We make pneumatic drives and sell them through automation dealers to builders of handling and assembly machines.
We need a rodless pneumatic linear drive with its own guide, so that the customer can bolt a load straight onto it.

1. Volume: about 3,000 a year, other stroke lengths included. The same tooling must serve them all.
2. Stroke: 550 mm. The user can shift each end position by at least 3 mm.
3. Force: 420 N delivered at 6 bar. The supply is filtered air at 2 to 8 bar.
4. Payload: up to 30 kg, with its centre 50 mm off the load face.
5. Speed: up to 3 m/s. The drive brakes its load at both ends, and the user can adjust the braking on the machine. If it can't brake every load from top speed, give us the limits for the data sheet.
6. The load face bears 3,310 N square to it.
7. Room, with feet: 950 mm long, 100 mm above the bed, 90 mm wide. Mass: at most 8.5 kg.
8. Mounting: it lies on its side, with the load face upright. The bed has two T-slots along the drive, 45 mm apart, for M6 screws.
9. Customers' load plates use M6 screws with 9 mm centring sleeves, on a pattern of 40 mm along the stroke by 20 mm across.
10. Both air lines connect at the same end, in G1/8 ports that face away from the bed.
11. Our position switches for 8-series T-slots must work anywhere along the stroke.
12. It works in dusty factory air at 5 to 60 °C, and runs 5,000 km before an overhaul.
13. This is a premium product: life and guidance sell it, and cost comes after them. We machine aluminium and assemble by hand. We can't grind hardened raceways.

---

**What the load asks**

The drive lies on its side, so the payload hangs beside the guide. 30 kg is 294 N, about 70 mm from the raceways: 21 N m of roll. A life of 5,000 km is 9 million strokes.

A 32 mm bore has 804 mm², which gives 482 N at 6 bar and 643 N at 8 bar. That leaves 62 N for friction.

Braking is harder than driving. I estimate that the trapped air peaks near 42 bar. On the 691 mm² around a 12 mm spear that is 2.9 kN; less the 482 N of thrust, 2.4 kN reaches the load. This force, reversed every stroke, sizes the coupling.

**Getting the force out of a closed tube**

| Choice | Taken | Alternative, and why it loses |
|---|---|---|
| Bore | 32 mm | 25 mm gives 295 N at 6 bar, too little. 40 mm uses 56% more air for force nobody asked for |
| Coupling | a rib through a sealed slot | A magnetic coupling must hold 2.4 kN, five times the thrust, or it drops the load in a hard stop |
| Guide | recirculating balls on a steel rail | Plain shoes across the full 67 mm barrel carry 313 N a side from roll alone; at a friction of 0.1 that takes 63 N, the whole margin |
| Slot | 30° above the barrel's side | Straight up, it lies under the rail; the 50 mm guide blocks must move 20 mm aside, and the barrel widens. Straight sideways, the slot's face stands 3 mm further out and 12 mm further from the load |

**Length**

550 stroke + 164 piston + two caps with spigots at 40.5 + two gaps of 2.5 = 800 mm. The feet bring it to 859.

**Rail and slide**

We can't grind raceways, so the guide is a bought, matched set: a 33 mm wide rail and two size 17 blocks, 95 mm apart. The rail has no holes. Two lips of the barrel are rolled down on its V foot, so no screw enters the wall over the bore, which is 6.5 mm at its thinnest. The blocks' datum sides bear on a shoulder of the steel slide plate.

A block bears about 10 kN static. The 3,310 N load puts 1.66 kN on each. Braking 30 kg pitches the slide with 2.4 kN × 74 mm = 178 N m, or 1.9 kN a block. It also yaws it with 2.4 kN × 31 mm, or 0.8 kN a block sideways.

**Piston, yoke and lug**

The aluminium yoke has a rib 56 long and 4 thick, in a 5 mm slot. Its lug lies in a pocket of the coupling housing with 0.1 mm of play lengthwise and more across, so thrust passes and guide loads don't. Two 4 mm dowels carry the thrust into the slide.

The lug sits 11 mm beside the rib's plane, so braking twists the rib. I put the stress beside the keyholes at about 100 MPa, an estimate to be tested. At 8 bar of thrust alone it is 27 MPa. 100 MPa is about what 6061-T6 bears for the required life, which would leave no reserve at full braking duty, and a broken rib would let the load run free into its stop. So the yoke is of 7075-T6, which bears about 159 MPa reversed, 1.6 times the estimate. That alloy is hard to extrude hollow, so the bar is extruded solid and the yoke's two openings are wire-cut, at a higher price. Wire-cutting leaves a rough skin, so finished yokes must pass a fatigue test before release.

The lug is also 32 mm off the bore's axis. Two acetal wear rings, 143 mm apart, take that moment: 540 N each in braking, or 2.7 MPa on 31.8 × 6.2 mm. The yoke reaches out as a sleeve to both piston flanges, so the force enters beside the rings.

**Closing the slot**

A polyurethane band seals the slot from inside and dips 7 mm through the yoke. A second one covers it from outside and rises 6.5 mm. Acetal separators carry both clear of the metal. Warmed from 20 to 60 °C, a band outgrows the barrel by about 40 K × 137 × 10⁻⁶ = 0.55%, so both are cut 1% short and stretched onto pegs.

**Stopping**

For the last 17.5 mm a spear closes the piston's nose, and the air leaves past a needle. The needles face away from the bed, within reach. The slide then meets a polyurethane buffer in an M14 × 1 stop, which screws in by up to 4 mm. A cushion takes about 12 J at 6 bar, an estimate to be tested. A stop screwed in by 4 mm leaves 13.5 mm of cushion; the limits and forces there, and at 2 and 8 bar, are still to be worked out.

**Air and switches**

Both ports in use are in the far cap. One feeds the far chamber; the other leads through a 6 mm gallery in the barrel to the near cap. No hose runs along the drive, and only the switches bring cables. Two magnets in the yoke, with opposite poles outward, work switches in the barrel's groove.

**Pieces**

Long pieces are sawn or cut to the stroke. The rest serve every length.

| Pieces | Material | Process, and what it asks |
|---|---|---|
| Barrel | 6063-T6 | extruded, milled, anodised; seat and lips masked, so no coat cracks in rolling |
| Coupling housing; yoke | 6063-T6; 7075-T6 | extruded, milled; one constant section each, the yoke's extruded solid and its two openings wire-cut |
| Bands | TPU | extruded straight; they bend elastically |
| Caps | A356 | gravity die cast, machined; cored pockets with 3° draft |
| Slide plate | C45 | milled, ground on top |
| Stop plates; feet | C45; DC01 | laser cut; feet bent |
| Spears; needles and retainers; stop screws; band pads | 6061-T6; brass; stainless 303; free-cutting steel | turned |
| Band clamps | sintered steel | pressed, sintered |
| Cap screws | 23MnB4 | cold headed |
| Piston ends, wear rings, nose rings, separators, scrapers | acetal | moulded; gates off the running faces |
| Cup seals, cushion seals, buffers | TPU | moulded |
| End covers | PA6-GF30 | moulded, a mirrored pair |

Bought: guide set, O-rings, magnets, port plugs, lock nuts, grease inlets, dowels and standard screws.

**Assembly and service**

1. Lay the rail with its blocks in the barrel, and roll the lips.
2. Build the piston, weld its nose rings, and slide it in with the inner band.
3. Peg the inner band, then the cover band.
4. Screw the slide to the blocks, and press in its end covers.
5. Push the housing over the lug; add scrapers and stop plates.
6. Fit the complete caps, then the feet.

The welded piston is renewed as a whole. Needles, stops and buffers are reached without opening the bore.

**Check against the brief**

| Target | Verdict |
|---|---|
| One tooling for all strokes | met: only the barrel, rail and bands change, by their cut |
| 3,000 a year | not shown: the machine hours for wire-cutting the yokes have to be worked out |
| 550 mm, ends shift 3 mm | met: 550 and 4 mm |
| 420 N at 6 bar | to be tested: 482 N less friction |
| Air at 2 to 8 bar | to be tested: 2 bar gives 161 N, less friction |
| 30 kg at 50 mm | to be tested: the blocks bear it, but the hold of the rolled lips isn't shown, and the slotted barrel may twist between its feet; both must be worked out first |
| 3 m/s | to be tested |
| Braking at both ends | missed at full load and speed: at 6 bar and full stroke, 30 kg may arrive at 0.8 m/s, 10 kg at 1.4, only 1 kg at 3. Above that the user throttles the exhaust or fits shock absorbers in the stops' threads. 30 kg at 3 m/s carries 135 J, far more than an M14 absorber takes, so the data sheet also holds the user to the limit of the absorber he chooses; beyond it, only throttling helps |
| 3,310 N | missed: the guide bears it, but on its feet alone the barrel spans 739 mm. At this load it needs a support behind its base, clamped to the ledges along its flanks, which the model doesn't have. Still to be worked out: how to screw it to the bed, whose T-slots lie 8.6 mm under the barrel and 7.1 mm under the slide, and how far the barrel then bends and twists |
| 950 × 100 × 90 mm | met: 859 × 86.1 × 78.5, without hose fittings; 19.2 mm remain for them over the ports' sunk seats, so low elbows must be chosen |
| 8.5 kg | met: 7.1 to 7.5 kg, estimated |
| Bed, load plate and port sizes | met: 6.6 mm holes 45 mm apart; M6 with 9 mm seats on 40 × 20 mm; two G1/8 ports facing away from the bed |
| Switches | groove fits, 5.2 mm at its mouth and 6.5 mm inside; switching to be tested |
| Dust, 5 to 60 °C | to be tested |
| 5,000 km | to be tested; the yoke must pass its fatigue test before release, and the guide's life and the slotted barrel's fatigue at 42 bar need calculating |
| No ground raceways in house | met: bought ready ground |
| Cost | not costed |

design.py (build123d, millimetres) builds the pieces and their assembly, and ends with product, the parts list, where each made piece names the folder of its shop programs. Its other words: bodies: what moves as one, the first standing still; joins: how the copies of a body hold; joints: a tree, each at 0 in the pose drawn; stops: copies that meet at the end of a range; order: each copy with the way it comes from, and how far; show: about six seconds of the product at work; bends: pressed aside as the other moves; in_place: wound, tied or threaded where it sits; yearly: how many are made in a year; spec: the ratings, loads, sizes and flows of such a product; drives: what moves each axis; tools: tool points with their payload. Part 1 of 2:

FILE: design.py
"""Rodless air cylinder with recirculating ball guide: 32 bore, 550 stroke, adjustable cushions, side feet."""
from collections import namedtuple
from math import atan2, cos, pi, radians, sin, sqrt, tan

from build123d import *


# Long pieces are drawn in section: X across, Y up, Z toward the near cap.
# Pieces at the slot are drawn about the bore: X (u) out through the slot, Y (v) across it.

Thread = namedtuple("Thread", "d pitch core")
M2, M3, M4, M5, M6 = Thread(2, 0.4, 1.6), Thread(3, 0.5, 2.5), Thread(4, 0.7, 3.3), Thread(5, 0.8, 4.2), Thread(6, 1, 5)
M4_FINE, M6_FINE, M14_FINE = Thread(4, 0.5, 3.5), Thread(6, 0.5, 5.5), Thread(14, 1, 13)
G1_8 = Thread(9.728, 0.907, 8.8)  # ISO 228 G1/8
DRILL_POINT, JIG_POINT, FLAT = 140, 118, 180
PIN_PRESS, TURNED_PRESS = 0.03, 0.06  # interference of dowels and of turned pieces in their reamed holes
SEAT_D, SEAT_DEPTH = 9, 2.1  # 9 H7 for standard centring sleeves

# Axis
BORE, STROKE, LENGTH = 32, 550, 800
BORE_AT, SLOT_ANGLE = (38.5, 30), 30
SLIDE_Y = 506.5
END_Y = (LENGTH - STROKE) / 2
WORK_BAR, TOP_BAR = 6, 8

# End caps
CAP_W, CAP_H, CAP_T, CAP_DRAFT, CAP_EDGE = 73, 77, 30.5, 1, 0.5
BOSS_FOOT, BOSS_OUT = 51.5, 76.7
STOP_AT = (65, 64)
CAP_SCREWS = [(22.2, 44), (22.2, 11.5), (54.8, 11.5)]
CAP_SCREW_L, CAP_SCREW_HEAD, CAP_SCREW_HEAD_H, CAP_SCREW_KEY, CAP_SCREW_SOCKET, CAP_SCREW_THREAD = 40, 12.5, 5.5, 6, 3, 22
CAP_SCREW_HOLE, CAP_SINK_D, CAP_SINK_DEPTH = 6.6, 15, 6.5
CAP_SEATS, CAP_SEAT_THREAD, CAP_SEAT_BOSS = [(38.5, 11.5), (38.5, 61.5)], 15, 13
FOOT_MID, FOOT_PITCH, FOOT_THREAD = 37, 58, 13.5
PIN_PITCH, PIN_IN, PIN_HOLE, PIN_LEAD, PIN_DEPTH = 63, 13.5, 2.2, 0.4, 4.5
FOOT_IN = FOOT_MID - FOOT_PITCH / 2
FOOT_HOLES = [(FOOT_IN, FOOT_IN), (FOOT_IN, FOOT_IN + FOOT_PITCH), (FOOT_IN + FOOT_PITCH, FOOT_IN)]
PIN_HOLES = [p for s in (-1, 1) for p in ((PIN_IN, FOOT_MID + s * PIN_PITCH / 2), (FOOT_MID + s * PIN_PITCH / 2, PIN_IN))]
POCKET_R, POCKET_FLOOR_R, POCKET_DRAFT, TOP_POCKET_DEPTH, SIDE_POCKET_DEPTH, BACK_POCKET_DEPTH = 1.3, 0.6, 3, 10, 6, 11
BACK_POCKETS = [  # outline and depth of the cored pockets in the inner face
    ([(3.3, 46.5, 1.4), (11, 54, 2), (11, 57.5, 2), (7, 62, 1.5), (3.3, 62, 1.4)], 12),
    ([(66, 30, 1.3), (69.8, 30, 1.3), (69.8, 48, 1.3), (66, 48, 1.3)], 7),
    ([(66, 4, 1.3), (69.8, 4, 1.3), (69.8, 17, 1.3), (66, 17, 1.3)], 7),
    ([(14.5, 51, 2), (31, 51, 2), (31, 59.5, 2), (14.5, 59.5, 2)], 15),
    ([(3.5, 36, 2), (15, 36, 2), (15, 45, 2), (3.5, 45, 2)], 15),
    ([(29, 3.5, 2), (48, 3.5, 2), (48, 10.5, 2), (29, 10.5, 2)], 8),
]
SPIGOT_D, SPIGOT_L, SPIGOT_LEAD = 31.9, 10, 0.7
SPIGOT_GROOVE_D, SPIGOT_GROOVE_W, SPIGOT_GROOVE_AT = 28.7, 2.7, 7  # for an O-ring 28 x 2
TAIL_POCKET_U, TAIL_POCKET_W, TAIL_POCKET_RUN, TAIL_POCKET_DEPTH = 18.7, 5, 6, 5.5  # takes the end of the inner band

# Air ways
PORT_THREAD, PORT_SPOT, END_PORT_SPOT, SPOT_DEPTH, PORT_LEAD, PLUG_L = 9.5, 15, 17.5, 0.8, 0.6, 8
SIDE_PORT_IN, NEAR_PORTS, FAR_PORTS = 14.5, [28], [20, 40]
GALLERY_AT, AIRWAY, BRANCH = (12.5, 28), 6, 5  # a fitting 14 across flats turns inside the relief of the far foot
GALLERY_SEAL_D, GALLERY_SEAL_DEPTH, GALLERY_DEPTH, GALLERY_PORT_DEPTH = 10, 1.15, 19.5, 18  # for an O-ring 7 x 1.5
FAR_AIRWAYS = [(AIRWAY, (63, FAR_PORTS[0]), (GALLERY_AT[0], 25), 0), (BRANCH, (68, FAR_PORTS[1]), (BORE_AT[0], 31), 1.5)]  # size, through, to, fall toward the inner face
SPEAR_D, SPEAR_BORE, SPEAR_SEAT, SPEAR_SHANK, SPEAR_COLLAR, SPEAR_COLLAR_L, SPEAR_NOSE = 12, 7, 14, 9, 16, 1.5, 2
PLENUM_DEPTH, COLLAR_SINK = 18.5, 16.5
CUSHION = 17.5
NEEDLE_IN, NEEDLE_UP, NEEDLE_SUNK = 25.5, 24, 6.2
RETAINER_L, RETAINER_KEY, RETAINER_EDGE, RETAINER_DEPTH = 4.5, 3, 0.35, 4.2  # a threaded ring; the needle's key passes through its socket
RETAINER_NOSE, RETAINER_NOSE_L, RETAINER_THREAD = 5.3, 2.1, 3.4
NEEDLE_LEAD, RETAINER_SEAT = 30, 0.5  # a cone of this slope leads the needle's O-ring into its bore, and the retainer seats so deep in it
RETAINER_TIP = M6_FINE.core - 2 * RETAINER_SEAT * tan(radians(NEEDLE_LEAD))
RETAINER_CONE_L = (RETAINER_NOSE - RETAINER_TIP) / 2 / tan(radians(NEEDLE_LEAD))
NEEDLE_BORE, NEEDLE_BORE_DEPTH, NEEDLE_THREAD_DEPTH, NEEDLE_SEAT_DEPTH, NEEDLE_WAY_DEPTH = 4.8, 15, 22, 26.5, 32
BYPASS_D, BYPASS_X, NEEDLE_SEAT_D = 2, 48.7, 2.8
NEEDLE_HEAD, NEEDLE_HEAD_L, NEEDLE_KEY, NEEDLE_SOCKET = 4.7, 7, 2, 2
NEEDLE_GROOVE_D, NEEDLE_GROOVE_W, NEEDLE_GROOVE_AT = 3.15, 1.5, 4.5  # for an O-ring 3 x 1
NEEDLE_NECK, NEEDLE_NECK_L, NEEDLE_THREAD_END, NEEDLE_CONE_AT, NEEDLE_L, NEEDLE_TIP = 3.2, 1.1, 14, 18.5, 22, 1.8

# Barrel and bands
BARREL_L, BARREL_W, BARREL_BOTTOM, BARREL_TOP, BARREL_THREAD, BORE_LEAD = LENGTH - 2 * CAP_T, 67, 1, 52, 20, 0.8
SLOT_W, SLOT_FACE = 5, 23.2
BAND_W, BAND_TOP, BAND_DIP, BAND_RAMP = 10, 18, 7, 34
BAND_RIB, RIB_W, RIB_LEAD = 1, 5.3, 0.3  # a rib on each band grips the slot when there is no pressure
BAND_CREST = BAND_TOP + BAND_RIB
BAND_STRETCH = 0.01  # both bands are cut short and stretched onto their pegs, so that they stay taut when they are warm
COVER_W, COVER_T, COVER_RIB, COVER_LIFT, COVER_RAMP = 12, 1.2, 1.3, 6.5, 29
COVER_UNDER = SLOT_FACE - COVER_T - COVER_RIB
Scarf = namedtuple("Scarf", "level inset mitre")  # a band's slanted end: where its underside stops short of the barrel's end, and the angle of the cut
BAND_SCARF = Scarf(BORE / 2, BORE_LEAD, 60)  # leads the cap's O-ring in, and stands out as a tail to pull on
COVER_SCARF = Scarf(COVER_UNDER, 0.2, -35)  # leads the clamp's shoe on
SENSOR_UP, SENSOR_MOUTH, SENSOR_W, SENSOR_LIP, SENSOR_DEPTH = 22, 5.2, 6.5, 1.4, 5.8  # T-slot for 8-series proximity switches
BARREL_VOIDS = [
    [(2.8, 34, 1.5), (17, 34, 1.5), (17, 39, 1.5), (15.5, 46, 1.5), (7.5, 46, 1.5), (7.5, 43.5, 1), (2.8, 41, 1.5)],
    [(2.8, 22, 1.5), (2.8, 11, 1.5), (7.5, 8.5, 1), (7.5, 3.8, 1.5), (16, 3.8, 1.5), (16, 22, 1.5)],
    [(28.5, 3.8, 1.5), (48.5, 3.8, 1.5), (48.5, 11.5, 1.5), (38.5, 9.8, 12), (28.5, 11.5, 1.5)],
]
LIP_H, LIP_OUT, LIP_ROOT, SEAT_PLAY = 2, 18, 19, 0.05  # two lips beside the rail's milled seat are rolled down on its foot

# Band ends: the pegs of a pad pass through both bands, and a clamp on the cap presses the stack onto the spigot
PAD_D, PAD_T, PAD_IN, PEG_D, PEG_L, PEG_LEAD = 7, 2, 4, 2.5, 2, 0.3
PAD_SEAT, PAD_FLOOR, BAND_SQUEEZE = 7.2, 18.5, 0.2
PAD_U = (BAND_CREST + COVER_UNDER) / 2
CLAMP_U, CLAMP_V, CLAMP_W, CLAMP_T, CLAMP_HOLES, CLAMP_THREAD = 27, (4.5, 9.5), 6.6, 10, (3.1, 3.4), 7
SHOE_W, SHOE_LEAD = 6, 0.5
CLAMP_PIN_D, CLAMP_PIN_L, CLAMP_PIN_IN = 3, 12, 6

# Ball guide, bought as a matched set: wide profile rail guide, size 17, with four ground raceways, retained balls, end seals and light preload.
# Its catalogue sizes: rail 33 x 8.6, blocks 50 x 51 with M4 x 5 on 29 x 15, 17 high over all; about 7.6 kN dynamic and 10 kN static a block.
RAIL_X, RAIL_W, RAIL_H, GUIDE_H, BLOCK_TOP, BLOCK_PITCH = 28, 33, 8.6, 17, 69.5, 95
BLOCK_W, BLOCK_L, BLOCK_H, BLOCK_BODY_L, BLOCK_SCREWS, BLOCK_THREAD = 50, 51, 14.5, 35, (29, 15), 5
RAIL_BASE, BLOCK_BOTTOM = BLOCK_TOP - GUIDE_H, BLOCK_TOP - BLOCK_H
RAIL_TOP, LIP_TOP = RAIL_BASE + RAIL_H, RAIL_BASE + LIP_H
RAIL_L = BARREL_L - 2  # 1 short of each cap, so that the caps always seat on the barrel
RAIL_EDGE, RAIL_HEAD, RAIL_WAIST, RAIL_LAND, DOVETAIL, BLOCK_GAP = 0.7, 2.5, 1.7, 0.3, 60, 0.3
SEAL_SCREW_PITCH, SEAL_SCREW_UP, SEAL_SCREW_L, SEAL_SINK, SEAL_SINK_DEPTH, SEAL_INSET = 28.5, 63.7, 8, 4.1, 2, 0.3
SEAL_HOLE_PITCH, SEAL_HOLE_UP, SEAL_HOLE_D, GREASE_D, GREASE_L = 39.5, 66.5, 2.5, 3, 3.5
END_COVER_TOP, END_COVER_WALL, END_COVER_RIB, PLASTIC_DRAFT = 77.5, 2, 3.5, 1
STUD_D, STUD_L, STUD_PITCH, STUD_UP, STUD_PRESS = 3, 6, 16, 73.5, 0.1  # two studs hold each end cover in the slide

# Slide
SLIDE_L, SLIDE_LEFT, SLIDE_RIGHT, SLIDE_TOP, SLIDE_EDGE = 131, -1.5, 54.5, 78.5, 0.8
SKIRT_T, SKIRT_BOTTOM = 3, 56.5
SHOULDER_X, SHOULDER_H = RAIL_X - BLOCK_W / 2, 4  # the datum sides of both size 17 blocks bear on it
END_COVER_T = (BLOCK_PITCH + BLOCK_L - SLIDE_L) / 2
STRIP_L, STRIP_X, STRIP_R = 117, 58, 2.5
SLIDE_SEATS, SLIDE_HOLES_X, SLIDE_HOLES_Y = (20, 40), 47, (70, 100)
M4_HOLE, M4_SINK, SLIDE_SINK_DEPTH = 4.5, 8, 5
KEY_MOUTH, KEY_PITCH = 6, 57
KEY_D, KEY_L, KEY_BOTTOM = 4, 12, 63.5  # the thrust dowels lie under these mouths, half in the slide and half in the housing
KEY_TOP = KEY_BOTTOM + KEY_L
TIE_PITCH, TIE_UP, TIE_SINK, TIE_THREAD = 85, 73.5, 5.5, 7.1

# Coupling housing
STOP_PLATE_T, STOP_PLATE_SCREWS, STOP_PLATE_THREAD, STOP_PLATE_LEFT, M3_HOLE, M3_SINK = 5, [(61, 72.5), (73, 54)], 8, 55.5, 3.4, 6.8
HOUSING_L, HOUSING_LEFT, HOUSING_RIGHT, HOUSING_TOP, HOUSING_BOTTOM, HOUSING_STEP = SLIDE_L - 2 * STOP_PLATE_T, 53.5, 77.5, 77, 31.5, 35.8
TUNNEL_U, TUNNEL_V, TUNNEL_TOP = 30.4, -6.9, 51
LUG_POCKET_X, LUG_POCKET_UP, LUG_POCKET_R, LUG_PLAY = 63.1, (44.5, 60), 2.5, 0.1
HOUSING_VOIDS = [
    [(65, 57.2, 1.5), (75.3, 57.2, 1.5), (75.3, 68, 1.5), (65, 68, 1.5)],
    [(72, 38.5, 1.2), (75.3, 38.5, 1.2), (75.3, 49.5, 1.2), (72, 49.5, 1.2)],
]
SCRAPER_T, LOBE_U, LOBE_D, LOBE_PLAY = 3, 32.3, 6, 0.2
SCRAPER_LEAD, SCRAPER_RISE = 0.8, 0.5  # a lead-in on each side of the lip's land

# Piston
BAND_PLAY, BAND_RELIEF = 0.1, 0.7  # from the bands to the acetal separators that carry them, and to the yoke's metal
RIB_L, YOKE_D, RIB_T, HEAD_U, LUG_X, LUG_TOP = 56, 30.6, 4, (23.8, COVER_UNDER + COVER_LIFT - BAND_RELIEF), (54.5, 62.9), 57.5
HAUNCH_FOOT, HAUNCH_TOP = (13.9, 5.2), 17.5  # the rib widens into the body along the inner band's seat
RIB_R, CHEEK_R, WINDOW_CORNER, WINDOW_R = 2, 1.5, (7.3, 7.2), 1.2  # the corners that carry the cushions' braking force are well rounded
KEYHOLE_U, KEYHOLE_D, KEYHOLE_IN = 20.5, 4, 1.4
SEPARATOR_T, SEPARATOR_L, SEPARATOR_CORE, SEPARATOR_CORE_U = 4.5, 27, 1.1, 19.5
MAGNET_ANGLE, MAGNET_PITCH, MAGNET_D, MAGNET_L, MAGNET_FLOOR = -50, 9, 6, 3, 11.9  # one is glued in with north outward and one with south, so that a switch finds one peak between them
TONGUE_W, TONGUE_L, PISTON_PIN_D, PISTON_PIN_L, PISTON_PIN_IN, PISTON_PIN_TOP, TONGUE_PLAY = 16, 14, 6, 12, 6.5, 4.5, 0.25
FIN_T, FIN_R, FIN_DRAFT = 3.2, 10.3, 0.5
FLANGE_AT, FLANGE_T, FLANGE_D, NECK_D, NECK_L = 37.5, 2.5, 31.2, 24, 11.5
LAND_D, LAND_H = 26.8, 0.6  # the wear ring bears on this land of the flange; outside it there is room for the mark of the ring's gate
CUP_TUBE_D, CUP_SEAT_L, RECESS_FLOOR, RECESS_WALL, CHAMBER_D, CHAMBER_L = 22, 5, 16.5, 2.5, 19, 13.6
RECESS_D, RECESS_TUBE_D, RECESS_BLEND = 13.5, 19.5, 2  # the seat backs the cushion seal close up to the spear; behind the sleeve's mouth the tube steps in, for an even wall
FLANGE_R, CHAMBER_R = 0.6, 0.25  # the cushion's pressure passes between these two corners
# The yoke reaches out to both flanges as a sleeve, open toward the slot: it takes the thrust and the lug's tilting moment right beside the wear rings
YOKE_L = RIB_L + 2 * FLANGE_AT
SLEEVE_D, SLEEVE_DEPTH, SLEEVE_LEAD, SLEEVE_R = CUP_TUBE_D + 0.2, FLANGE_AT + 0.5, 0.5, 2
SLEEVE_TOP, SLEEVE_SLIT = 10.7, BAND_W + 1.6  # the separator goes in sideways over the top, and the inner band rises through the slit
PISTON_TIP = FLANGE_AT + FLANGE_T + NECK_L
WEAR_RING_D, WEAR_RING_L, WEAR_RING_EDGE = 31.8, 7, 0.4
NOSE_D, NOSE_T, NOSE_L, NOSE_BORE, NOSE_EDGE = 29, 2.5, 9, 14, 0.6
NOSE_TIP_D, NOSE_TIP_L, NOSE_VENTS, NOSE_VENT_W, NOSE_VENT_H = 16.8, 2.4, 6, 2, 1.8  # vents for the air that lifts the cushion seal on starting
CUP_LIP, CUP_LAND = 3.8, 0.4
CUSHION_SEAL_D, CUSHION_SEAL_L, CUSHION_LIP, CUSHION_EDGE = 18.2, 4, 1, 0.5
SPEAR_IN = CAP_T + SPIGOT_L - SPEAR_COLLAR_L  # the collar lies flush, so the piston is still free when the buffer is squeezed flat
SPEAR_L = END_Y - SPEAR_IN - (RIB_L / 2 + PISTON_TIP - CHAMBER_L + CUSHION_LIP) + CUSHION + SPEAR_NOSE

# Stops
STOP_REACH = END_Y - SLIDE_L / 2
BUFFER_D, BUFFER_L, BUFFER_PROUD = 15, 8, 2
BUFFER_CORE, BEAD_D, BEAD_GROOVE, BEAD_W = 6, 15.8, 16, 1.5  # a bead keeps the buffer in the head
STOP_SUNK, STOP_KEY, STOP_SOCKET, STOP_NUT_AF, STOP_NUT_T, STOP_HEAD, STOP_HEAD_L = 0.5, 8, 8, 19, 7, 20, 19.5
STOP_EDGE, STOP_HEAD_EDGE = 0.7, 0.6
STOP_RELIEF_D, STOP_RELIEF_W = 12.6, 1.5
STOP_L = STOP_REACH - BUFFER_PROUD - STOP_SUNK
STOP_SHANK = STOP_L - STOP_HEAD_L

# Feet
FOOT_W, FOOT_T, FOOT_R, FOOT_SOLE, FOOT_TOP, FOOT_OUT, FOOT_CORNER = 68, 4, 3, -8.6, 17.3, 29.5, 3
RELIEF_AT, RELIEF_R, RELIEF_FLARE, RELIEF_BLEND = (2.2, 5.3), 13, 20, 5
SOLE_HOLE, SOLE_PITCH, SOLE_HOLE_OUT = 6.6, 45, 20
M5_HOLE, FOOT_PIN_D, FOOT_PIN_L, FOOT_PIN_SUNK = 5.5, 2, 6, 1.5
FOOT_PIN_PRESS = 0.02  # less than on the larger dowels

TOP = (Align.CENTER, Align.CENTER, Align.MAX)
BASE = (Align.CENTER, Align.CENTER, Align.MIN)


def at_slot(u, v):
    """The place in the section of a point given about the bore."""
    a = radians(SLOT_ANGLE)
    return (BORE_AT[0] + u * cos(a) - v * sin(a), BORE_AT[1] + u * sin(a) + v * cos(a))


def from_bore(x, y):
    a, x, y = radians(SLOT_ANGLE), x - BORE_AT[0], y - BORE_AT[1]
    return (x * cos(a) + y * sin(a), y * cos(a) - x * sin(a))


def at_height(u, y):
    """Where the plane u, square to the slot, reaches the height y."""
    return at_slot(u, (y - at_slot(u, 0)[1]) / cos(radians(SLOT_ANGLE)))


def upward(face):
    return face if face.normal_at().Z > 0 else -face


def outline(corners):
    """A face from corners (x, y) or (x, y, radius)."""
    with BuildSketch(mode=Mode.PRIVATE) as sketch:
        with BuildLine():
            Polyline(*[c[:2] for c in corners], close=True)
        make_face()
        for x, y, r in (c for c in corners if len(c) > 2):
            fillet(sketch.vertices().sort_by_distance((x, y, 0))[0], r)
    return upward(sketch.sketch.face())


def turned(profile):
    """A body of revolution about Z from corners (radius, z)."""
    with BuildPart(mode=Mode.PRIVATE) as body:
        revolve(Plane.XZ * outline(profile), Axis.Z)
    return body.part


def drafted(face, z, height, angle, edge=0.0):
    """A body that rises from the outline at z (or hangs, if height is negative) and narrows by the draft angle; edge rounds its far end."""
    way = (0, 0, 1 if height > 0 else -1)
    with BuildPart(mode=Mode.PRIVATE) as body:
        extrude(Pos(0, 0, z) * face, abs(height), dir=way)
        draft([f for f in body.faces() if abs(f.normal_at().Z) < 0.5], Plane((0, 0, z), z_dir=way), angle)
        if edge:
            fillet(body.faces().sort_by(Axis((0, 0, 0), way))[-1].edges(), edge)
    return body.part


def bore(places, *steps, lead=0.0, point=DRILL_POINT):
    """Cuts a stepped hole down the -Z of each place. steps: (diameter, depth); the last ends in a drill's point of that angle."""
    profile, top = [(0, 0.5), (steps[0][0] / 2 + lead, 0.5), (steps[0][0] / 2 + lead, 0)], lead
    for d, depth in steps:
        profile += [(d / 2, -top)] * (top > 0) + [(d / 2, -depth)]
        top = depth
    tool = turned(profile + [(0, -top - round(steps[-1][0] / 2 / tan(radians(point / 2)), 6))])
    add([place * tool for place in places], mode=Mode.SUBTRACT)


def tapped(thread, depth):
    """The steps of a blind tapped hole, with room under the tap."""
    return (thread.d, depth), (thread.core, round(depth + 1.5 * thread.pitch + 0.1, 2))


def facing(direction, *points):
    """Places whose +Z points along direction."""
    return [Plane(origin=p, z_dir=direction).location for p in points]


def up(z, points):
    return facing((0, 0, 1), *[(x, y, z) for x, y in points])


def down(z, points):
    return facing((0, 0, -1), *[(x, y, z) for x, y in points])


def grid(across, along, centre=(0, 0)):
    return [(centre[0] + i * across / 2, centre[1] + j * along / 2) for i, j in ((-1, -1), (1, -1), (1, 1), (-1, 1))]


def mirrored(half):
    """Corners for x > 0, and their mirror images in the opposite order."""
    return half + [(-x, *rest) for x, *rest in reversed(half)]


def ramp(start, end, beside=0.0):
    """Two equal arcs that lead from one level to another, or the curve that runs beside them; points are (level, length)."""
    way = 1 if end[1] > start[1] else -1
    slope = 2 * atan2(end[0] - start[0], abs(end[1] - start[1]))
    middle = ((start[0] + end[0]) / 2 + beside * cos(slope), (start[1] + end[1]) / 2 - way * beside * sin(slope))
    TangentArc((start[0] + beside, start[1]), middle, tangent=(0, way))
    TangentArc((end[0] + beside, end[1]), middle, tangent=(0, -way))


# ---------------------------------------------------------------- barrel and bands

def band_section():
    edge = sqrt((BORE / 2) ** 2 - (BAND_W / 2) ** 2)
    with BuildSketch(mode=Mode.PRIVATE) as section:
        with BuildLine():
            half = [(edge, BAND_W / 2), (BAND_TOP, SLOT_W / 2), (BAND_TOP + RIB_LEAD, RIB_W / 2), (BAND_CREST - RIB_LEAD, RIB_W / 2), (BAND_CREST, RIB_W / 2 - RIB_LEAD)]
            Polyline(*[(u, -v) for u, v in half], *reversed(half))
            ThreePointArc((edge, BAND_W / 2), (BORE / 2, 0), (edge, -BAND_W / 2))
        make_face()
    return section.sketch.face()


def cover_section():
    half = [(COVER_UNDER, RIB_W / 2 - RIB_LEAD), (COVER_UNDER + RIB_LEAD, RIB_W / 2), (SLOT_FACE - COVER_T, RIB_W / 2), (SLOT_FACE - COVER_T, COVER_W / 2), (SLOT_FACE, COVER_W / 2, 0.4)]
    return outline(half + [(u, -v, *r) for u, v, *r in reversed(half)])


def rail_lip(rolled, stock=0.0):
    """One lip from its root to the rail's seat: as rolled, or upright, with the same metal and with stock for milling."""
    grip = LIP_H - RAIL_LAND
    over, side = grip / tan(radians(DOVETAIL)), RAIL_W / 2 + SEAT_PLAY - stock
    if rolled:
        return [(LIP_ROOT, BARREL_TOP, 0.5), (LIP_OUT, LIP_TOP, 0.4), (RAIL_W / 2 - over, LIP_TOP), (RAIL_W / 2, RAIL_BASE + RAIL_LAND), (RAIL_W / 2, RAIL_BASE)]
    spread = (over * grip + 2 * SEAT_PLAY * LIP_H) / (LIP_TOP - BARREL_TOP)
    return [(LIP_ROOT, BARREL_TOP, 0.5), (LIP_OUT + spread, LIP_TOP, 0.4), (side, LIP_TOP), (side, RAIL_BASE + stock)]


def barrel_section(lip):
    flank = [(2.5, BARREL_BOTTOM, 0.5), (2.5, 3, 0.5), (4.5, 4, 0.5), (4.5, 6.5, 0.5), (0, 9, 1)]  # ledge for profile clamps
    sensor = [(0, SENSOR_MOUTH, 0.4), (SENSOR_LIP, SENSOR_MOUTH, 0.4), (SENSOR_LIP, SENSOR_W, 0.2), (SENSOR_DEPTH, SENSOR_W, 1)]
    edge = sqrt((BORE / 2) ** 2 - (BAND_W / 2) ** 2)
    slot = [(0, BAND_W / 2), (edge, BAND_W / 2), (BAND_TOP, SLOT_W / 2), (SLOT_FACE - COVER_T, SLOT_W / 2), (SLOT_FACE - COVER_T, COVER_W / 2 + 0.2), (SLOT_FACE + 1, COVER_W / 2 + 0.2)]
    with BuildSketch(mode=Mode.PRIVATE) as section:
        add(outline([
            *[(BARREL_W - x, y, r) for x, y, r in flank],
            *[(BARREL_W - x, SENSOR_UP - w / 2, r) for x, w, r in sensor],
            *[(BARREL_W - x, SENSOR_UP + w / 2, r) for x, w, r in reversed(sensor)],
            (BARREL_W, 34, 1.5), (*at_height(SLOT_FACE, 35), 0.5), (*at_height(SLOT_FACE, BARREL_TOP), 2),
            *[(RAIL_X + x, *rest) for x, *rest in mirrored(lip)],
            (8, 50, 0.8), (4.5, 49.5, 1), (4.5, 45.5, 0.8), (0, 43, 1),
            *reversed(flank)]))
        with Locations(BORE_AT):
            Circle(BORE / 2, mode=Mode.SUBTRACT)
        add(outline([at_slot(u, v) for u, v in slot] + [at_slot(u, -v) for u, v in reversed(slot)]), mode=Mode.SUBTRACT)
        with Locations(GALLERY_AT):
            Circle(AIRWAY / 2, mode=Mode.SUBTRACT)
        with Locations(*CAP_SCREWS):
            Circle(M6.core / 2, mode=Mode.SUBTRACT)
        for void in BARREL_VOIDS:
            add(outline(void), mode=Mode.SUBTRACT)
    return section.sketch.face()


PAD_SEATS = [(*at_slot(SLOT_FACE, 0), s * (BARREL_L / 2 - PAD_IN)) for s in (-1, 1)]


def barrel_body(rolled):
    with BuildPart() as barrel:
        extrude(barrel_section(rail_lip(rolled)), BARREL_L / 2, both=True)
        bore(up(BARREL_L / 2, CAP_SCREWS) + down(-BARREL_L / 2, CAP_SCREWS), (M6.d, BARREL_THREAD), point=FLAT)
        bore(up(BARREL_L / 2, [BORE_AT]) + down(-BARREL_L / 2, [BORE_AT]), (BORE - 0.2, 1), lead=BORE_LEAD + 0.1, point=FLAT)
        bore(facing(Vector(1, 0, 0).rotate(Axis.Z, SLOT_ANGLE), *PAD_SEATS), (PAD_SEAT, SLOT_FACE - PAD_FLOOR), point=FLAT)
    return barrel.part


def make_barrel():
    return barrel_body(rolled=True)


def band(section, level, rise, run):
    """A band along the barrel, led aside by rise where the yoke stands."""
    length, centre, near, far = BARREL_L + 2 * TAIL_POCKET_DEPTH, LENGTH / 2 - SLIDE_Y, RIB_L / 2, RIB_L / 2 + run
    with BuildPart() as strip:
        with BuildLine(Plane.XZ) as path:
            Line((level, -length / 2), (level, centre - far))
            ramp((level, centre - far), (level + rise, centre - near))
            Line((level + rise, centre - near), (level + rise, centre + near))
            ramp((level + rise, centre + near), (level, centre + far))
            Line((level, centre + far), (level, length / 2))
        sweep(Pos(0, 0, -length / 2) * section, path.wire())
    return strip.part


def band_ends(strip, half, scarf):
    """The strip with its ends finished; the barrel's ends lie at half from its middle."""
    with BuildPart() as ends:
        add(strip)
        for s in (-1, 1):
            split(bisect_by=Plane((scarf.level, 0, s * (half - scarf.inset)), z_dir=(sin(radians(scarf.mitre)), 0, -s * cos(radians(scarf.mitre)))), keep=Keep.TOP)
        bore(facing((1, 0, 0), *[(SLOT_FACE, 0, s * (half - PAD_IN)) for s in (-1, 1)]), (PEG_D, SLOT_FACE), point=FLAT)
    return ends.part


def make_inner_band():
    return band_ends(band(band_section(), BORE / 2, -BAND_DIP, BAND_RAMP), BARREL_L / 2, BAND_SCARF)


def make_cover_band():
    return band_ends(band(cover_section(), COVER_UNDER, COVER_LIFT, COVER_RAMP), BARREL_L / 2, COVER_SCARF)


CLAMP_PIN_AT, CLAMP_SCREW_AT = (at_slot(CLAMP_U, v) for v in CLAMP_V)


def clamp_outline():
    """A finger whose shoe lies on the cover band, over the pad."""
    shoe, inner, outer, end = SLOT_FACE - BAND_SQUEEZE, CLAMP_U - CLAMP_W / 2, CLAMP_U + CLAMP_W / 2, CLAMP_V[1] + CLAMP_W / 2
    return outline([(shoe, -SHOE_W / 2), (CLAMP_U - 1, -SHOE_W / 2, 1.5), (outer, SHOE_W / 2, 3), (outer, end, 3), (inner, end, 3), (inner, SHOE_W / 2), (shoe, SHOE_W / 2)])


def make_band_clamp():
    with BuildPart() as clamp:
        extrude(clamp_outline(), CLAMP_T / 2, both=True)
        chamfer(clamp.edges().filter_by(Axis.Y).group_by(Axis.X)[0], SHOE_LEAD)
        for v, d in zip(CLAMP_V, CLAMP_HOLES):
            with Locations((CLAMP_U, v)):
                Hole(d / 2)
    return clamp.part


def make_band_pad():
    tip = PAD_T / 2 + PEG_L
    half = [(0, tip), (PEG_D / 2 - PEG_LEAD, tip), (PEG_D / 2, tip - PEG_LEAD), (PEG_D / 2, PAD_T / 2), (PAD_D / 2, PAD_T / 2)]
    with BuildPart() as pad:
        add(turned(half + [(r, -z) for r, z in reversed(half)]))
    return pad.part


# ---------------------------------------------------------------- end caps: inner face at z = 0, outer face at z = CAP_T

def cap_outline():
    with BuildSketch(mode=Mode.PRIVATE) as section:
        with BuildLine():
            Polyline((CAP_W, CAP_H), (0, CAP_H), (0, 0), (CAP_W, 0), (CAP_W, BOSS_FOOT))
            ThreePointArc((CAP_W, BOSS_FOOT), (BOSS_OUT, STOP_AT[1]), (CAP_W, CAP_H))
        make_face()
        fillet(section.vertices(), 1.5)
    return upward(section.sketch.face())


def pocket_outline(*runs):
    """A cored pocket from straight runs (two points) and arcs (three), with rounded corners."""
    with BuildSketch(mode=Mode.PRIVATE) as section:
        with BuildLine():
            for run in runs:
                (Line if len(run) == 2 else ThreePointArc)(*run)
        make_face()
        fillet(section.vertices(), POCKET_R)
    return upward(section.sketch.face())


def cap_casting(stock=0.0):
    """The cap as it leaves the die, with stock on the inner face and the spigot."""
    top_pocket = pocket_outline([(19.2, 72), (19.2, 55)], [(19.2, 55), (32.4, 52.7), (44.5, 45.6)], [(44.5, 45.6), (55.2, 56.9)],
                                [(55.2, 56.9), (53.2, 64), (55.4, 72)], [(55.4, 72), (19.2, 72)])
    side_pocket = pocket_outline([(48.3, 42.6), (53.9, 32.2), (56.4, 21.5)], [(56.4, 21.5), (67.8, 21.5)], [(67.8, 21.5), (67.8, 52.3)],
                                 [(67.8, 52.3), (63, 52.2), (58.8, 53.6)], [(58.8, 53.6), (48.3, 42.6)])
    back_pocket = pocket_outline([(12, 72.5), (12, 63.2)], [(12, 63.2), (54, 63.2)], [(54, 63.2), (54.9, 68.4), (58, 72.5)], [(58, 72.5), (12, 72.5)])
    with BuildPart() as cap:
        add(drafted(cap_outline(), CAP_T, -CAP_T - stock, CAP_DRAFT))
        chamfer(cap.faces().sort_by(Axis.Z)[-1].edges(), CAP_EDGE)
        add(drafted(top_pocket, CAP_T, -TOP_POCKET_DEPTH, POCKET_DRAFT, POCKET_FLOOR_R), mode=Mode.SUBTRACT)
        add(drafted(side_pocket, CAP_T, -SIDE_POCKET_DEPTH, POCKET_DRAFT, POCKET_FLOOR_R), mode=Mode.SUBTRACT)
        for face, depth in [(back_pocket, BACK_POCKET_DEPTH)] + [(outline(corners), depth) for corners, depth in BACK_POCKETS]:
            add(drafted(face, 0, depth, POCKET_DRAFT, POCKET_FLOOR_R), mode=Mode.SUBTRACT)
            if stock:
                extrude(face, stock, dir=(0, 0, -1), mode=Mode.SUBTRACT)
        slope = tan(radians(POCKET_DRAFT))
        with Locations((*CAP_SEATS[1], CAP_T)):
            Cone(CAP_SEAT_BOSS / 2 + (TOP_POCKET_DEPTH + 1) * slope, CAP_SEAT_BOSS / 2, TOP_POCKET_DEPTH + 1, align=TOP)
        with Locations((*BORE_AT, 0)):
            if stock:
                Cone(SPIGOT_D / 2 + stock, SPIGOT_D / 2 + stock + SPIGOT_L * slope, SPIGOT_L + stock, align=TOP)
            else:
                Cylinder(SPIGOT_D / 2, SPIGOT_L, align=TOP)
    return cap.part


def airway(size, through, to, fall):
    """Mouth, outward direction and depth of a slanted air way that is drilled through a side port."""
    way = Vector(through[0] - to[0], through[1] - to[1], fall).normalized()
    depth = (CAP_W - SPOT_DEPTH - to[0]) / way.X
    return Vector(*to, CAP_T - SIDE_PORT_IN - fall) + way * depth, way, depth


def end_cap(far):
    def side(depth_in, *heights):
        return facing((1, 0, 0), *[(CAP_W, y, CAP_T - depth_in) for y in heights])

    def ports(places, spot):
        bore(places, (spot, SPOT_DEPTH), point=FLAT)
        bore([place * Pos(0, 0, -SPOT_DEPTH) for place in places], *tapped(G1_8, PORT_THREAD), lead=PORT_LEAD)

    groove = [(SPIGOT_D, -SPIGOT_GROOVE_AT + SPIGOT_GROOVE_W / 2), (SPIGOT_GROOVE_D, -SPIGOT_GROOVE_AT + SPIGOT_GROOVE_W / 2),
              (SPIGOT_GROOVE_D, -SPIGOT_GROOVE_AT - SPIGOT_GROOVE_W / 2), (SPIGOT_D, -SPIGOT_GROOVE_AT - SPIGOT_GROOVE_W / 2)]
    with BuildPart() as cap:
        add(cap_casting())
        chamfer(cap.faces().sort_by(Axis.Z)[0].edges(), SPIGOT_LEAD)
        with Locations((*BORE_AT, 0)):
            add(turned([(d / 2 + 0.02 * (d == SPIGOT_D), z) for d, z in groove]), mode=Mode.SUBTRACT)
        # outer face
        bore(up(CAP_T, CAP_SCREWS), (CAP_SINK_D, CAP_SINK_DEPTH), (CAP_SCREW_HOLE, CAP_T + 1), point=FLAT)
        bore(up(CAP_T, CAP_SEATS), (SEAT_D, SEAT_DEPTH), *tapped(M6, CAP_SEAT_THREAD), lead=0.3)
        bore(up(CAP_T, FOOT_HOLES), *tapped(M5, FOOT_THREAD), lead=0.6)
        bore(up(CAP_T, PIN_HOLES), (PIN_HOLE, PIN_DEPTH), lead=PIN_LEAD)
        bore(up(CAP_T, [STOP_AT]), (M14_FINE.d, CAP_T + 1), lead=0.6, point=FLAT)
        ports(up(CAP_T, [BORE_AT]), END_PORT_SPOT)
        bore(up(CAP_T, [BORE_AT]), (AIRWAY, CAP_T - PLENUM_DEPTH + SPIGOT_L))
        # inner face
        bore(down(-SPIGOT_L, [BORE_AT]), (COLLAR_SINK, SPEAR_COLLAR_L), (SPEAR_SEAT, PLENUM_DEPTH))
        bore(down(-SPIGOT_L, [(BYPASS_X, NEEDLE_UP)]), (BYPASS_D, SPIGOT_L + CAP_T - NEEDLE_IN))
        bore(down(0, [GALLERY_AT]), (GALLERY_SEAL_D, GALLERY_SEAL_DEPTH), (AIRWAY, GALLERY_DEPTH))
        bore(down(0, [CLAMP_PIN_AT]), (CLAMP_PIN_D - PIN_PRESS, CLAMP_PIN_IN + 0.8))
        bore(down(0, [CLAMP_SCREW_AT]), *tapped(M3, CLAMP_THREAD))
        with BuildSketch():
            with Locations(at_slot(TAIL_POCKET_U, 0)):
                SlotCenterToCenter(TAIL_POCKET_RUN, TAIL_POCKET_W, rotation=SLOT_ANGLE + 90)
        extrude(amount=TAIL_POCKET_DEPTH, mode=Mode.SUBTRACT)
        # side face
        bore(side(NEEDLE_IN, NEEDLE_UP), (M6_FINE.d, RETAINER_THREAD), (M6_FINE.core, RETAINER_DEPTH), point=2 * NEEDLE_LEAD)
        bore(side(NEEDLE_IN, NEEDLE_UP), (NEEDLE_BORE, NEEDLE_BORE_DEPTH), (M4_FINE.d, NEEDLE_THREAD_DEPTH), (M4_FINE.core, NEEDLE_SEAT_DEPTH))
        bore(side(NEEDLE_IN, NEEDLE_UP), (NEEDLE_SEAT_D, NEEDLE_WAY_DEPTH), point=JIG_POINT)
        ports(side(SIDE_PORT_IN, *(FAR_PORTS if far else NEAR_PORTS)), PORT_SPOT)
        if far:
            ports(up(CAP_T, [GALLERY_AT]), END_PORT_SPOT)
            bore(up(CAP_T, [GALLERY_AT]), (G1_8.core, GALLERY_PORT_DEPTH))
            for way in FAR_AIRWAYS:
                mouth, outward, depth = airway(*way)
                bore(facing(outward, mouth), (way[0], depth), point=JIG_POINT)
            mirror(about=Plane.XY, mode=Mode.REPLACE)
        else:
            bore(side(SIDE_PORT_IN, *NEAR_PORTS), (AIRWAY, CAP_W - GALLERY_AT[0]), point=JIG_POINT)
    return cap.part


def make_near_cap():
    return end_cap(far=False)


def make_far_cap():
    return end_cap(far=True)


def socket(key, depth, z=0):
    """Sinks a hexagon socket down from z."""
    with BuildSketch(Plane.XY.offset(z), mode=Mode.PRIVATE) as hexagon:
        RegularPolygon(key / 2, 6, major_radius=False)
    extrude(Pos(0, 0, z) * hexagon.sketch_local.face(), depth, dir=(0, 0, -1), mode=Mode.SUBTRACT)


def make_cap_screw():
    r, head = M6.d / 2, CAP_SCREW_HEAD / 2
    with BuildPart() as screw:
        add(turned([(0, -CAP_SCREW_L), (r - 0.6, -CAP_SCREW_L), (r, 0.6 - CAP_SCREW_L), (r, 0, 0.25), (head, 0, 0.3), (head, CAP_SCREW_HEAD_H, 0.5), (0, CAP_SCREW_HEAD_H)]))
        socket(CAP_SCREW_KEY, CAP_SCREW_SOCKET, CAP_SCREW_HEAD_H)
    return screw.part


def make_cushion_spear():
    shank, r, inside = (SPEAR_SEAT + TURNED_PRESS) / 2, SPEAR_D / 2, SPEAR_BORE / 2
    with BuildPart() as spear:
        add(turned([(inside, -SPEAR_SHANK), (shank - 0.4, -SPEAR_SHANK), (shank, 1 - SPEAR_SHANK), (shank, 0), (SPEAR_COLLAR / 2, 0), (SPEAR_COLLAR / 2, SPEAR_COLLAR_L),
                    (r, SPEAR_COLLAR_L), (r, SPEAR_L - SPEAR_NOSE), (r - 0.9, SPEAR_L), (inside, SPEAR_L)]))
    return spear.part


def make_cushion_needle():
    head, root, neck = NEEDLE_HEAD / 2, NEEDLE_GROOVE_D / 2, NEEDLE_NECK / 2
    a, b, c = NEEDLE_GROOVE_AT - NEEDLE_GROOVE_W / 2, NEEDLE_GROOVE_AT + NEEDLE_GROOVE_W / 2, NEEDLE_HEAD_L + NEEDLE_NECK_L
    with BuildPart() as needle:
        add(turned([(0, 0), (head, 0), (head, -a), (root, -a), (root, -b), (head, -b), (head, -NEEDLE_HEAD_L), (neck, -NEEDLE_HEAD_L), (neck, -c), (M4_FINE.d / 2, -c),
                    (M4_FINE.d / 2, 0.4 - NEEDLE_THREAD_END), (neck, -NEEDLE_THREAD_END), (neck, -NEEDLE_CONE_AT), (NEEDLE_TIP / 2, -NEEDLE_L), (0, -NEEDLE_L)]))
        socket(NEEDLE_KEY, NEEDLE_SOCKET)
        bore([Location()], (NEEDLE_KEY, NEEDLE_SOCKET + 0.5))
    return needle.part


def make_needle_retainer():
    r, nose = M6_FINE.d / 2, RETAINER_NOSE / 2
    with BuildPart() as ring:
        add(turned([(0, 0), (RETAINER_TIP / 2, 0), (nose, RETAINER_CONE_L), (nose, RETAINER_NOSE_L - RETAINER_EDGE), (r, RETAINER_NOSE_L), (r, RETAINER_L), (0, RETAINER_L)]))
        socket(RETAINER_KEY, RETAINER_L, RETAINER_L)
    return ring.part


def make_stop_screw():
    r, neck, head, edge, floor = M14_FINE.d / 2, STOP_RELIEF_D / 2, STOP_HEAD / 2, STOP_HEAD_EDGE, BUFFER_L - BUFFER_PROUD - STOP_L
    with BuildPart() as screw:
        add(turned([(0, 0), (r - STOP_EDGE, 0), (r, -STOP_EDGE), (r, STOP_RELIEF_W - STOP_SHANK), (neck, STOP_RELIEF_W - STOP_SHANK), (neck, -STOP_SHANK),
                    (head - edge, -STOP_SHANK), (head, -STOP_SHANK - edge), (head, edge - STOP_L), (head - edge, -STOP_L), (0, -STOP_L)]))
        bore(down(-STOP_L, [(0, 0)]), (BUFFER_D, BUFFER_L - BUFFER_PROUD), lead=0.5, point=FLAT)
        with Locations((0, 0, floor)):
            Cylinder(BEAD_GROOVE / 2, BEAD_W, align=TOP, mode=Mode.SUBTRACT)
        socket(STOP_KEY, STOP_SOCKET)
        bore([Location()], (STOP_KEY, STOP_SOCKET + 2))
    return screw.part


def make_buffer():
    r = BUFFER_D / 2 + 0.1
    with BuildPart() as buffer:
        add(turned([(0, BUFFER_L / 2), (BUFFER_CORE / 2 - 0.3, BUFFER_L / 2, 1), (BUFFER_CORE / 2, 0),
                    (r - 0.4, 0), (BEAD_D / 2, BEAD_W / 2), (BEAD_D / 2, BEAD_W), (r, BEAD_W), (r, BUFFER_L, 1), (0, BUFFER_L)]))
    return buffer.part


def foot_upright():
    """The upright's edge, from one tip over the relief to the other."""
    flare, (bottom, off) = radians(RELIEF_FLARE), RELIEF_AT
    apex = bottom + RELIEF_R - RELIEF_R / sin(flare)
    mouth = (FOOT_TOP - apex) * tan(flare)
    return [(FOOT_TOP, -FOOT_W / 2, FOOT_CORNER), (FOOT_TOP, off - mouth, RELIEF_BLEND), (apex, off, RELIEF_R), (FOOT_TOP, off + mouth, RELIEF_BLEND), (FOOT_TOP, FOOT_W / 2, FOOT_CORNER)]


def make_foot():
    inner = FOOT_SOLE + FOOT_T
    with BuildPart() as foot:
        extrude(Plane.XZ * outline([(FOOT_TOP, 0), (FOOT_TOP, FOOT_T), (inner, FOOT_T, FOOT_R), (inner, FOOT_OUT), (FOOT_SOLE, FOOT_OUT), (FOOT_SOLE, 0, FOOT_R + FOOT_T)]), FOOT_W / 2, both=True)
        fillet(foot.edges().filter_by(Axis.X).group_by(Axis.Z)[-1], FOOT_CORNER)
        extrude(outline(foot_upright() + [(-40, FOOT_W / 2), (-40, -FOOT_W / 2)]), FOOT_OUT, mode=Mode.INTERSECT)
        bore(up(FOOT_T, [(FOOT_IN, s * FOOT_PITCH / 2) for s in (-1, 1)]), (M5_HOLE, FOOT_T + 1), point=FLAT)
        bore(up(FOOT_T, [(PIN_IN, s * PIN_PITCH / 2) for s in (-1, 1)]), (FOOT_PIN_D - FOOT_PIN_PRESS, FOOT_T + 1), point=FLAT)
        bore(facing((1, 0, 0), *[(inner, s * SOLE_PITCH / 2, SOLE_HOLE_OUT) for s in (-1, 1)]), (SOLE_HOLE, FOOT_T + 1), point=FLAT)
    return foot.part

# ---------------------------------------------------------------- ball guide: X from the middle of the rail

SEAL_SCREWS = [(s * SEAL_SCREW_PITCH / 2, SEAL_SCREW_UP) for s in (-1, 1)]
STUDS = [(s * STUD_PITCH / 2, STUD_UP) for s in (-1, 1)]


def make_rail():
    """Undrilled, with a V foot for rolling in. The raceways lie on the top edges and under the head."""
    side, waist, head = RAIL_W / 2, RAIL_W / 2 - RAIL_WAIST, RAIL_TOP - RAIL_HEAD
    half = [(side, RAIL_BASE), (side, RAIL_BASE + RAIL_LAND), (waist, RAIL_BASE + RAIL_LAND + RAIL_WAIST * tan(radians(DOVETAIL)), 0.5), (waist, head - RAIL_WAIST, 0.5),
            (side, head), (side, RAIL_TOP - RAIL_EDGE), (side - RAIL_EDGE, RAIL_TOP)]
    with BuildPart() as rail:
        extrude(outline(mirrored(half)), RAIL_L / 2, both=True)
    return rail.part


def block_outline(inset, corner):
    """The outline that straddles the rail."""
    side, waist, head = RAIL_W / 2 + BLOCK_GAP, RAIL_W / 2 - RAIL_WAIST + BLOCK_GAP, RAIL_TOP - RAIL_HEAD + BLOCK_GAP
    out, top = BLOCK_W / 2 - inset, BLOCK_TOP - inset
    return outline(mirrored([(RAIL_W / 2 - RAIL_EDGE - BLOCK_GAP, RAIL_TOP + BLOCK_GAP), (side, RAIL_TOP - RAIL_EDGE - BLOCK_GAP), (side, head), (waist, head - RAIL_WAIST), (waist, BLOCK_BOTTOM + 1),
                             (waist + 1, BLOCK_BOTTOM), (out - corner, BLOCK_BOTTOM), (out, BLOCK_BOTTOM + corner), (out, top - 0.5), (out - 0.5, top)]))


def make_guide_block():
    """A steel body between two end caps with their seals; the grease inlet is at +Z."""
    half, holes = BLOCK_L / 2, [(s * SEAL_HOLE_PITCH / 2, SEAL_HOLE_UP) for s in (-1, 1)]
    with BuildPart() as block:
        extrude(block_outline(0, 0.5), BLOCK_BODY_L / 2, both=True)
        extrude(block_outline(SEAL_INSET, 1.5), half, both=True)
        bore(facing((0, 1, 0), *[(x, BLOCK_TOP, z) for x, z in grid(*BLOCK_SCREWS)]), *tapped(M4, BLOCK_THREAD))
        bore(up(half, SEAL_SCREWS) + down(-half, SEAL_SCREWS), (SEAL_SINK, SEAL_SINK_DEPTH), *tapped(M2, SEAL_SINK_DEPTH + SEAL_SCREW_L + 1))
        bore(up(half, holes) + down(-half, holes), (SEAL_HOLE_D, SEAL_SINK_DEPTH), point=FLAT)
        bore(up(half, [(0, SEAL_SCREW_UP)]), (GREASE_D, GREASE_L), (1.5, 2 * GREASE_L), point=FLAT)
    return block.part


def end_cover(far):
    """An angle that carries the slide's end face out to the end of the block."""
    left, right, skirt, r = SLIDE_LEFT - RAIL_X, SLIDE_RIGHT - RAIL_X, SLIDE_LEFT + SKIRT_T - RAIL_X, (STUD_D + STUD_PRESS) / 2
    front = outline([(left, SKIRT_BOTTOM, 0.5), (skirt, SKIRT_BOTTOM, 0.5), (skirt, BLOCK_TOP, 0.5), (right, BLOCK_TOP, 0.5), (right, END_COVER_TOP, 0.6), (left, END_COVER_TOP, 0.6)])
    walls = [left + END_COVER_WALL, *[x + s * END_COVER_RIB / 2 for x, _ in STUDS for s in (-1, 1)], right - END_COVER_WALL]
    with BuildPart() as cover:
        add(drafted(front, 0, END_COVER_T, PLASTIC_DRAFT))
        for start, end in zip(walls[::2], walls[1::2]):
            cell = outline([(*p, 0.8) for p in grid(end - start, END_COVER_TOP - BLOCK_TOP - 2 * END_COVER_WALL, ((start + end) / 2, STUD_UP))])
            add(drafted(cell, 0, END_COVER_T - END_COVER_WALL, PLASTIC_DRAFT), mode=Mode.SUBTRACT)
        with Locations(*STUDS):
            add(turned([(0, 0), (r, 0), (r, 1 - STUD_L), (r - 0.4, -STUD_L), (0, -STUD_L)]))
        if far:
            mirror(about=Plane.XY, mode=Mode.REPLACE)
    return cover.part


def make_near_end_cover():
    return end_cover(far=False)


def make_far_end_cover():
    return end_cover(far=True)


# ---------------------------------------------------------------- slide: X across, Y along, Z up

SLIDE_SCREWS = [p for s in (-1, 1) for p in grid(*BLOCK_SCREWS, (RAIL_X, s * BLOCK_PITCH / 2))]
SLIDE_SEAT_PLACES = grid(*SLIDE_SEATS, (RAIL_X, 0))
SLIDE_HOLES = [p for along in SLIDE_HOLES_Y for p in grid(SLIDE_HOLES_X, along, (RAIL_X, 0))]
SHOULDER_RELIEFS = [p for p in SLIDE_HOLES if p[0] < RAIL_X]
KEY_PLACES, KEY_NOTCH = [(STRIP_X, s * KEY_PITCH / 2) for s in (-1, 1)], KEY_D + 0.04


def slide_outline():
    half = [(SLIDE_LEFT, SLIDE_L / 2), (SLIDE_RIGHT, SLIDE_L / 2), (SLIDE_RIGHT, STRIP_L / 2, STRIP_R), (STRIP_X, STRIP_L / 2)]
    with BuildSketch(mode=Mode.PRIVATE) as plan:
        add(outline(half + [(x, -y, *r) for x, y, *r in reversed(half)]))
        with Locations(*KEY_PLACES):
            Circle(KEY_NOTCH / 2, mode=Mode.SUBTRACT)
    return plan.sketch.face()


def make_slide_plate():
    thick = SLIDE_TOP - BLOCK_TOP
    with BuildPart() as plate:
        extrude(Pos(0, 0, BLOCK_TOP) * slide_outline(), thick, dir=(0, 0, 1))
        for wide, high in ((SKIRT_T, BLOCK_TOP - SKIRT_BOTTOM), (SHOULDER_X - SLIDE_LEFT, SHOULDER_H)):
            with Locations((SLIDE_LEFT + wide / 2, 0, BLOCK_TOP)):
                Box(wide, SLIDE_L, high, align=TOP)
        chamfer(plate.faces().sort_by(Axis.Z)[-1].edges().filter_by(lambda edge: edge.center().X < RAIL_X), SLIDE_EDGE)
        bore(up(SLIDE_TOP, SLIDE_SCREWS), (M4_SINK, SLIDE_SINK_DEPTH), (M4_HOLE, thick + 1), point=FLAT)
        bore(up(SLIDE_TOP, SLIDE_SEAT_PLACES), (SEAT_D, SEAT_DEPTH), (M6.d, thick + 1), lead=0.3, point=FLAT)
        bore(up(SLIDE_TOP, SLIDE_HOLES), (M5.d, thick + 1), point=FLAT)
        bore(up(SLIDE_TOP, KEY_PLACES), (KEY_MOUTH, SLIDE_TOP - KEY_TOP), point=FLAT)
        bore(down(BLOCK_TOP - SHOULDER_H, SHOULDER_RELIEFS), (M5_HOLE, SHOULDER_H), point=FLAT)
        bore(facing((1, 0, 0), *[(STRIP_X, s * TIE_PITCH / 2, TIE_UP) for s in (-1, 1)]), *tapped(M4, TIE_THREAD))
        for s in (-1, 1):
            bore(facing((0, s, 0), *[(RAIL_X + x, s * SLIDE_L / 2, z) for x, z in STUDS]), (STUD_D, STUD_L + 1), point=JIG_POINT)
    return plate.part


HOUSING_SKIN = [(71, HOUSING_STEP, 1.2), (71.5, HOUSING_BOTTOM, 0.6), (76.6, HOUSING_BOTTOM, 1), (HOUSING_RIGHT, 35, 8), (HOUSING_RIGHT, 71.5, 10), (76.3, HOUSING_TOP, 1)]


def housing_section():
    corner = at_slot(TUNNEL_U, TUNNEL_V)
    with BuildSketch(mode=Mode.PRIVATE) as section:
        add(outline([*HOUSING_SKIN, (STRIP_X, HOUSING_TOP, 0.4), (STRIP_X, BLOCK_TOP), (HOUSING_LEFT, BLOCK_TOP, 0.4), (HOUSING_LEFT, TUNNEL_TOP + 1.4, 0.5), (HOUSING_LEFT + 0.8, TUNNEL_TOP, 0.5),
                     (*at_height(TUNNEL_U, TUNNEL_TOP), 0.5), (*corner, 0.5), (corner[0], HOUSING_STEP, 0.5)]))
        for void in HOUSING_VOIDS:
            add(outline(void), mode=Mode.SUBTRACT)
    return section.sketch.face()


def make_coupling_housing():
    ends = (up, HOUSING_L / 2), (down, -HOUSING_L / 2)
    with BuildPart() as housing:
        extrude(housing_section(), HOUSING_L / 2, both=True)
        with BuildSketch(Plane.YZ.offset(LUG_POCKET_X)):
            with Locations((sum(LUG_POCKET_UP) / 2, 0)):
                RectangleRounded(LUG_POCKET_UP[1] - LUG_POCKET_UP[0], RIB_L + LUG_PLAY, LUG_POCKET_R)
        extrude(amount=HOUSING_LEFT - 1 - LUG_POCKET_X, mode=Mode.SUBTRACT)
        bore(facing((0, 1, 0), *[(x, HOUSING_TOP, z) for x, z in KEY_PLACES]),
             (KEY_MOUTH, HOUSING_TOP - KEY_TOP), (KEY_NOTCH, HOUSING_TOP - BLOCK_TOP), (KEY_D - PIN_PRESS, HOUSING_TOP - KEY_BOTTOM + 0.8))
        bore(facing((1, 0, 0), *[(HOUSING_RIGHT, TIE_UP, s * TIE_PITCH / 2) for s in (-1, 1)]), (M4_SINK, TIE_SINK), (M4_HOLE, HOUSING_RIGHT - STRIP_X + 0.5), point=FLAT)
        for end, z in ends:
            bore(end(z, STOP_PLATE_SCREWS), *tapped(M3, STOP_PLATE_THREAD))
            bore(end(z, [at_slot(LOBE_U, 0)]), (LOBE_D + LOBE_PLAY, SCRAPER_T + LOBE_PLAY / 2), point=FLAT)
    return housing.part


def stop_plate_outline():
    clear = SLOT_FACE + 0.8
    return outline([*HOUSING_SKIN, (STOP_PLATE_LEFT, HOUSING_TOP, 0.6), (STOP_PLATE_LEFT, BLOCK_TOP - 1, 0.6), (HOUSING_LEFT, BLOCK_TOP - 3, 0.6),
                    (*at_height(clear, BARREL_TOP), 1), (*at_height(clear, HOUSING_STEP), 1)])


def make_stop_plate():
    with BuildPart() as plate:
        extrude(stop_plate_outline(), STOP_PLATE_T / 2, both=True)
        sink = (M3_SINK - M3_HOLE) / 2  # from both faces, so that one plate suits both ends
        bore(up(STOP_PLATE_T / 2, STOP_PLATE_SCREWS) + down(-STOP_PLATE_T / 2, STOP_PLATE_SCREWS), (M3_HOLE, STOP_PLATE_T), lead=sink, point=FLAT)
    return plate.part


def make_band_scraper():
    half = COVER_W / 2
    with BuildPart() as scraper:
        with BuildSketch():
            add(outline([(SLOT_FACE, -half), (TUNNEL_U - LOBE_PLAY, -half, 0.8), (TUNNEL_U - LOBE_PLAY, half, 0.8), (SLOT_FACE, half)]))
            with Locations((LOBE_U, 0)):
                Circle(LOBE_D / 2)
        extrude(amount=SCRAPER_T / 2, both=True)
        lip = scraper.faces().sort_by(Axis.X)[0]
        chamfer(lip.edges().filter_by(Axis.Y), SCRAPER_LEAD, SCRAPER_RISE, reference=lip)
    return scraper.part


# ---------------------------------------------------------------- piston

TONGUE_T = round(FIN_T - 2 * FLANGE_AT * tan(radians(FIN_DRAFT)), 2)


def yoke_section():
    cheek = COVER_W / 2 + 0.6
    flank = [HAUNCH_FOOT, (HAUNCH_TOP, RIB_T / 2, RIB_R), (HEAD_U[0], RIB_T / 2, RIB_R)]
    window = [(BORE / 2 - BAND_DIP - 1.1, RIB_T / 2), (*WINDOW_CORNER, WINDOW_R), (BAND_CREST - BAND_DIP + BAND_RELIEF, RIB_W / 2 + 0.5, 0.5)]
    with BuildSketch(mode=Mode.PRIVATE) as section:
        Circle(YOKE_D / 2)
        add(outline([*[(u, -v, *r) for u, v, *r in flank], (HEAD_U[0], -5, 0.5), (HEAD_U[1], -5, 0.5), (HEAD_U[1], cheek, CHEEK_R), (*from_bore(LUG_X[1], TUNNEL_TOP + 0.7), 0.5),
                     (*from_bore(LUG_X[1], LUG_TOP), 1), (*from_bore(LUG_X[0], LUG_TOP), 1), (*from_bore(LUG_X[0], 49.9), 1), *reversed(flank)]))
        add(outline(window + [(u, -v, *r) for u, v, *r in reversed(window)]), mode=Mode.SUBTRACT)
        RectangleRounded(TONGUE_T + TONGUE_PLAY, TONGUE_W + TONGUE_PLAY, 0.4, mode=Mode.SUBTRACT)
    return section.sketch.face()


PIN_Z = RIB_L / 2 - PISTON_PIN_IN
KEYHOLES = [(KEYHOLE_U, -RIB_T / 2, s * (RIB_L / 2 - KEYHOLE_IN)) for s in (-1, 1)]
MAGNET_WAY = Vector(cos(radians(MAGNET_ANGLE)), sin(radians(MAGNET_ANGLE)), 0)
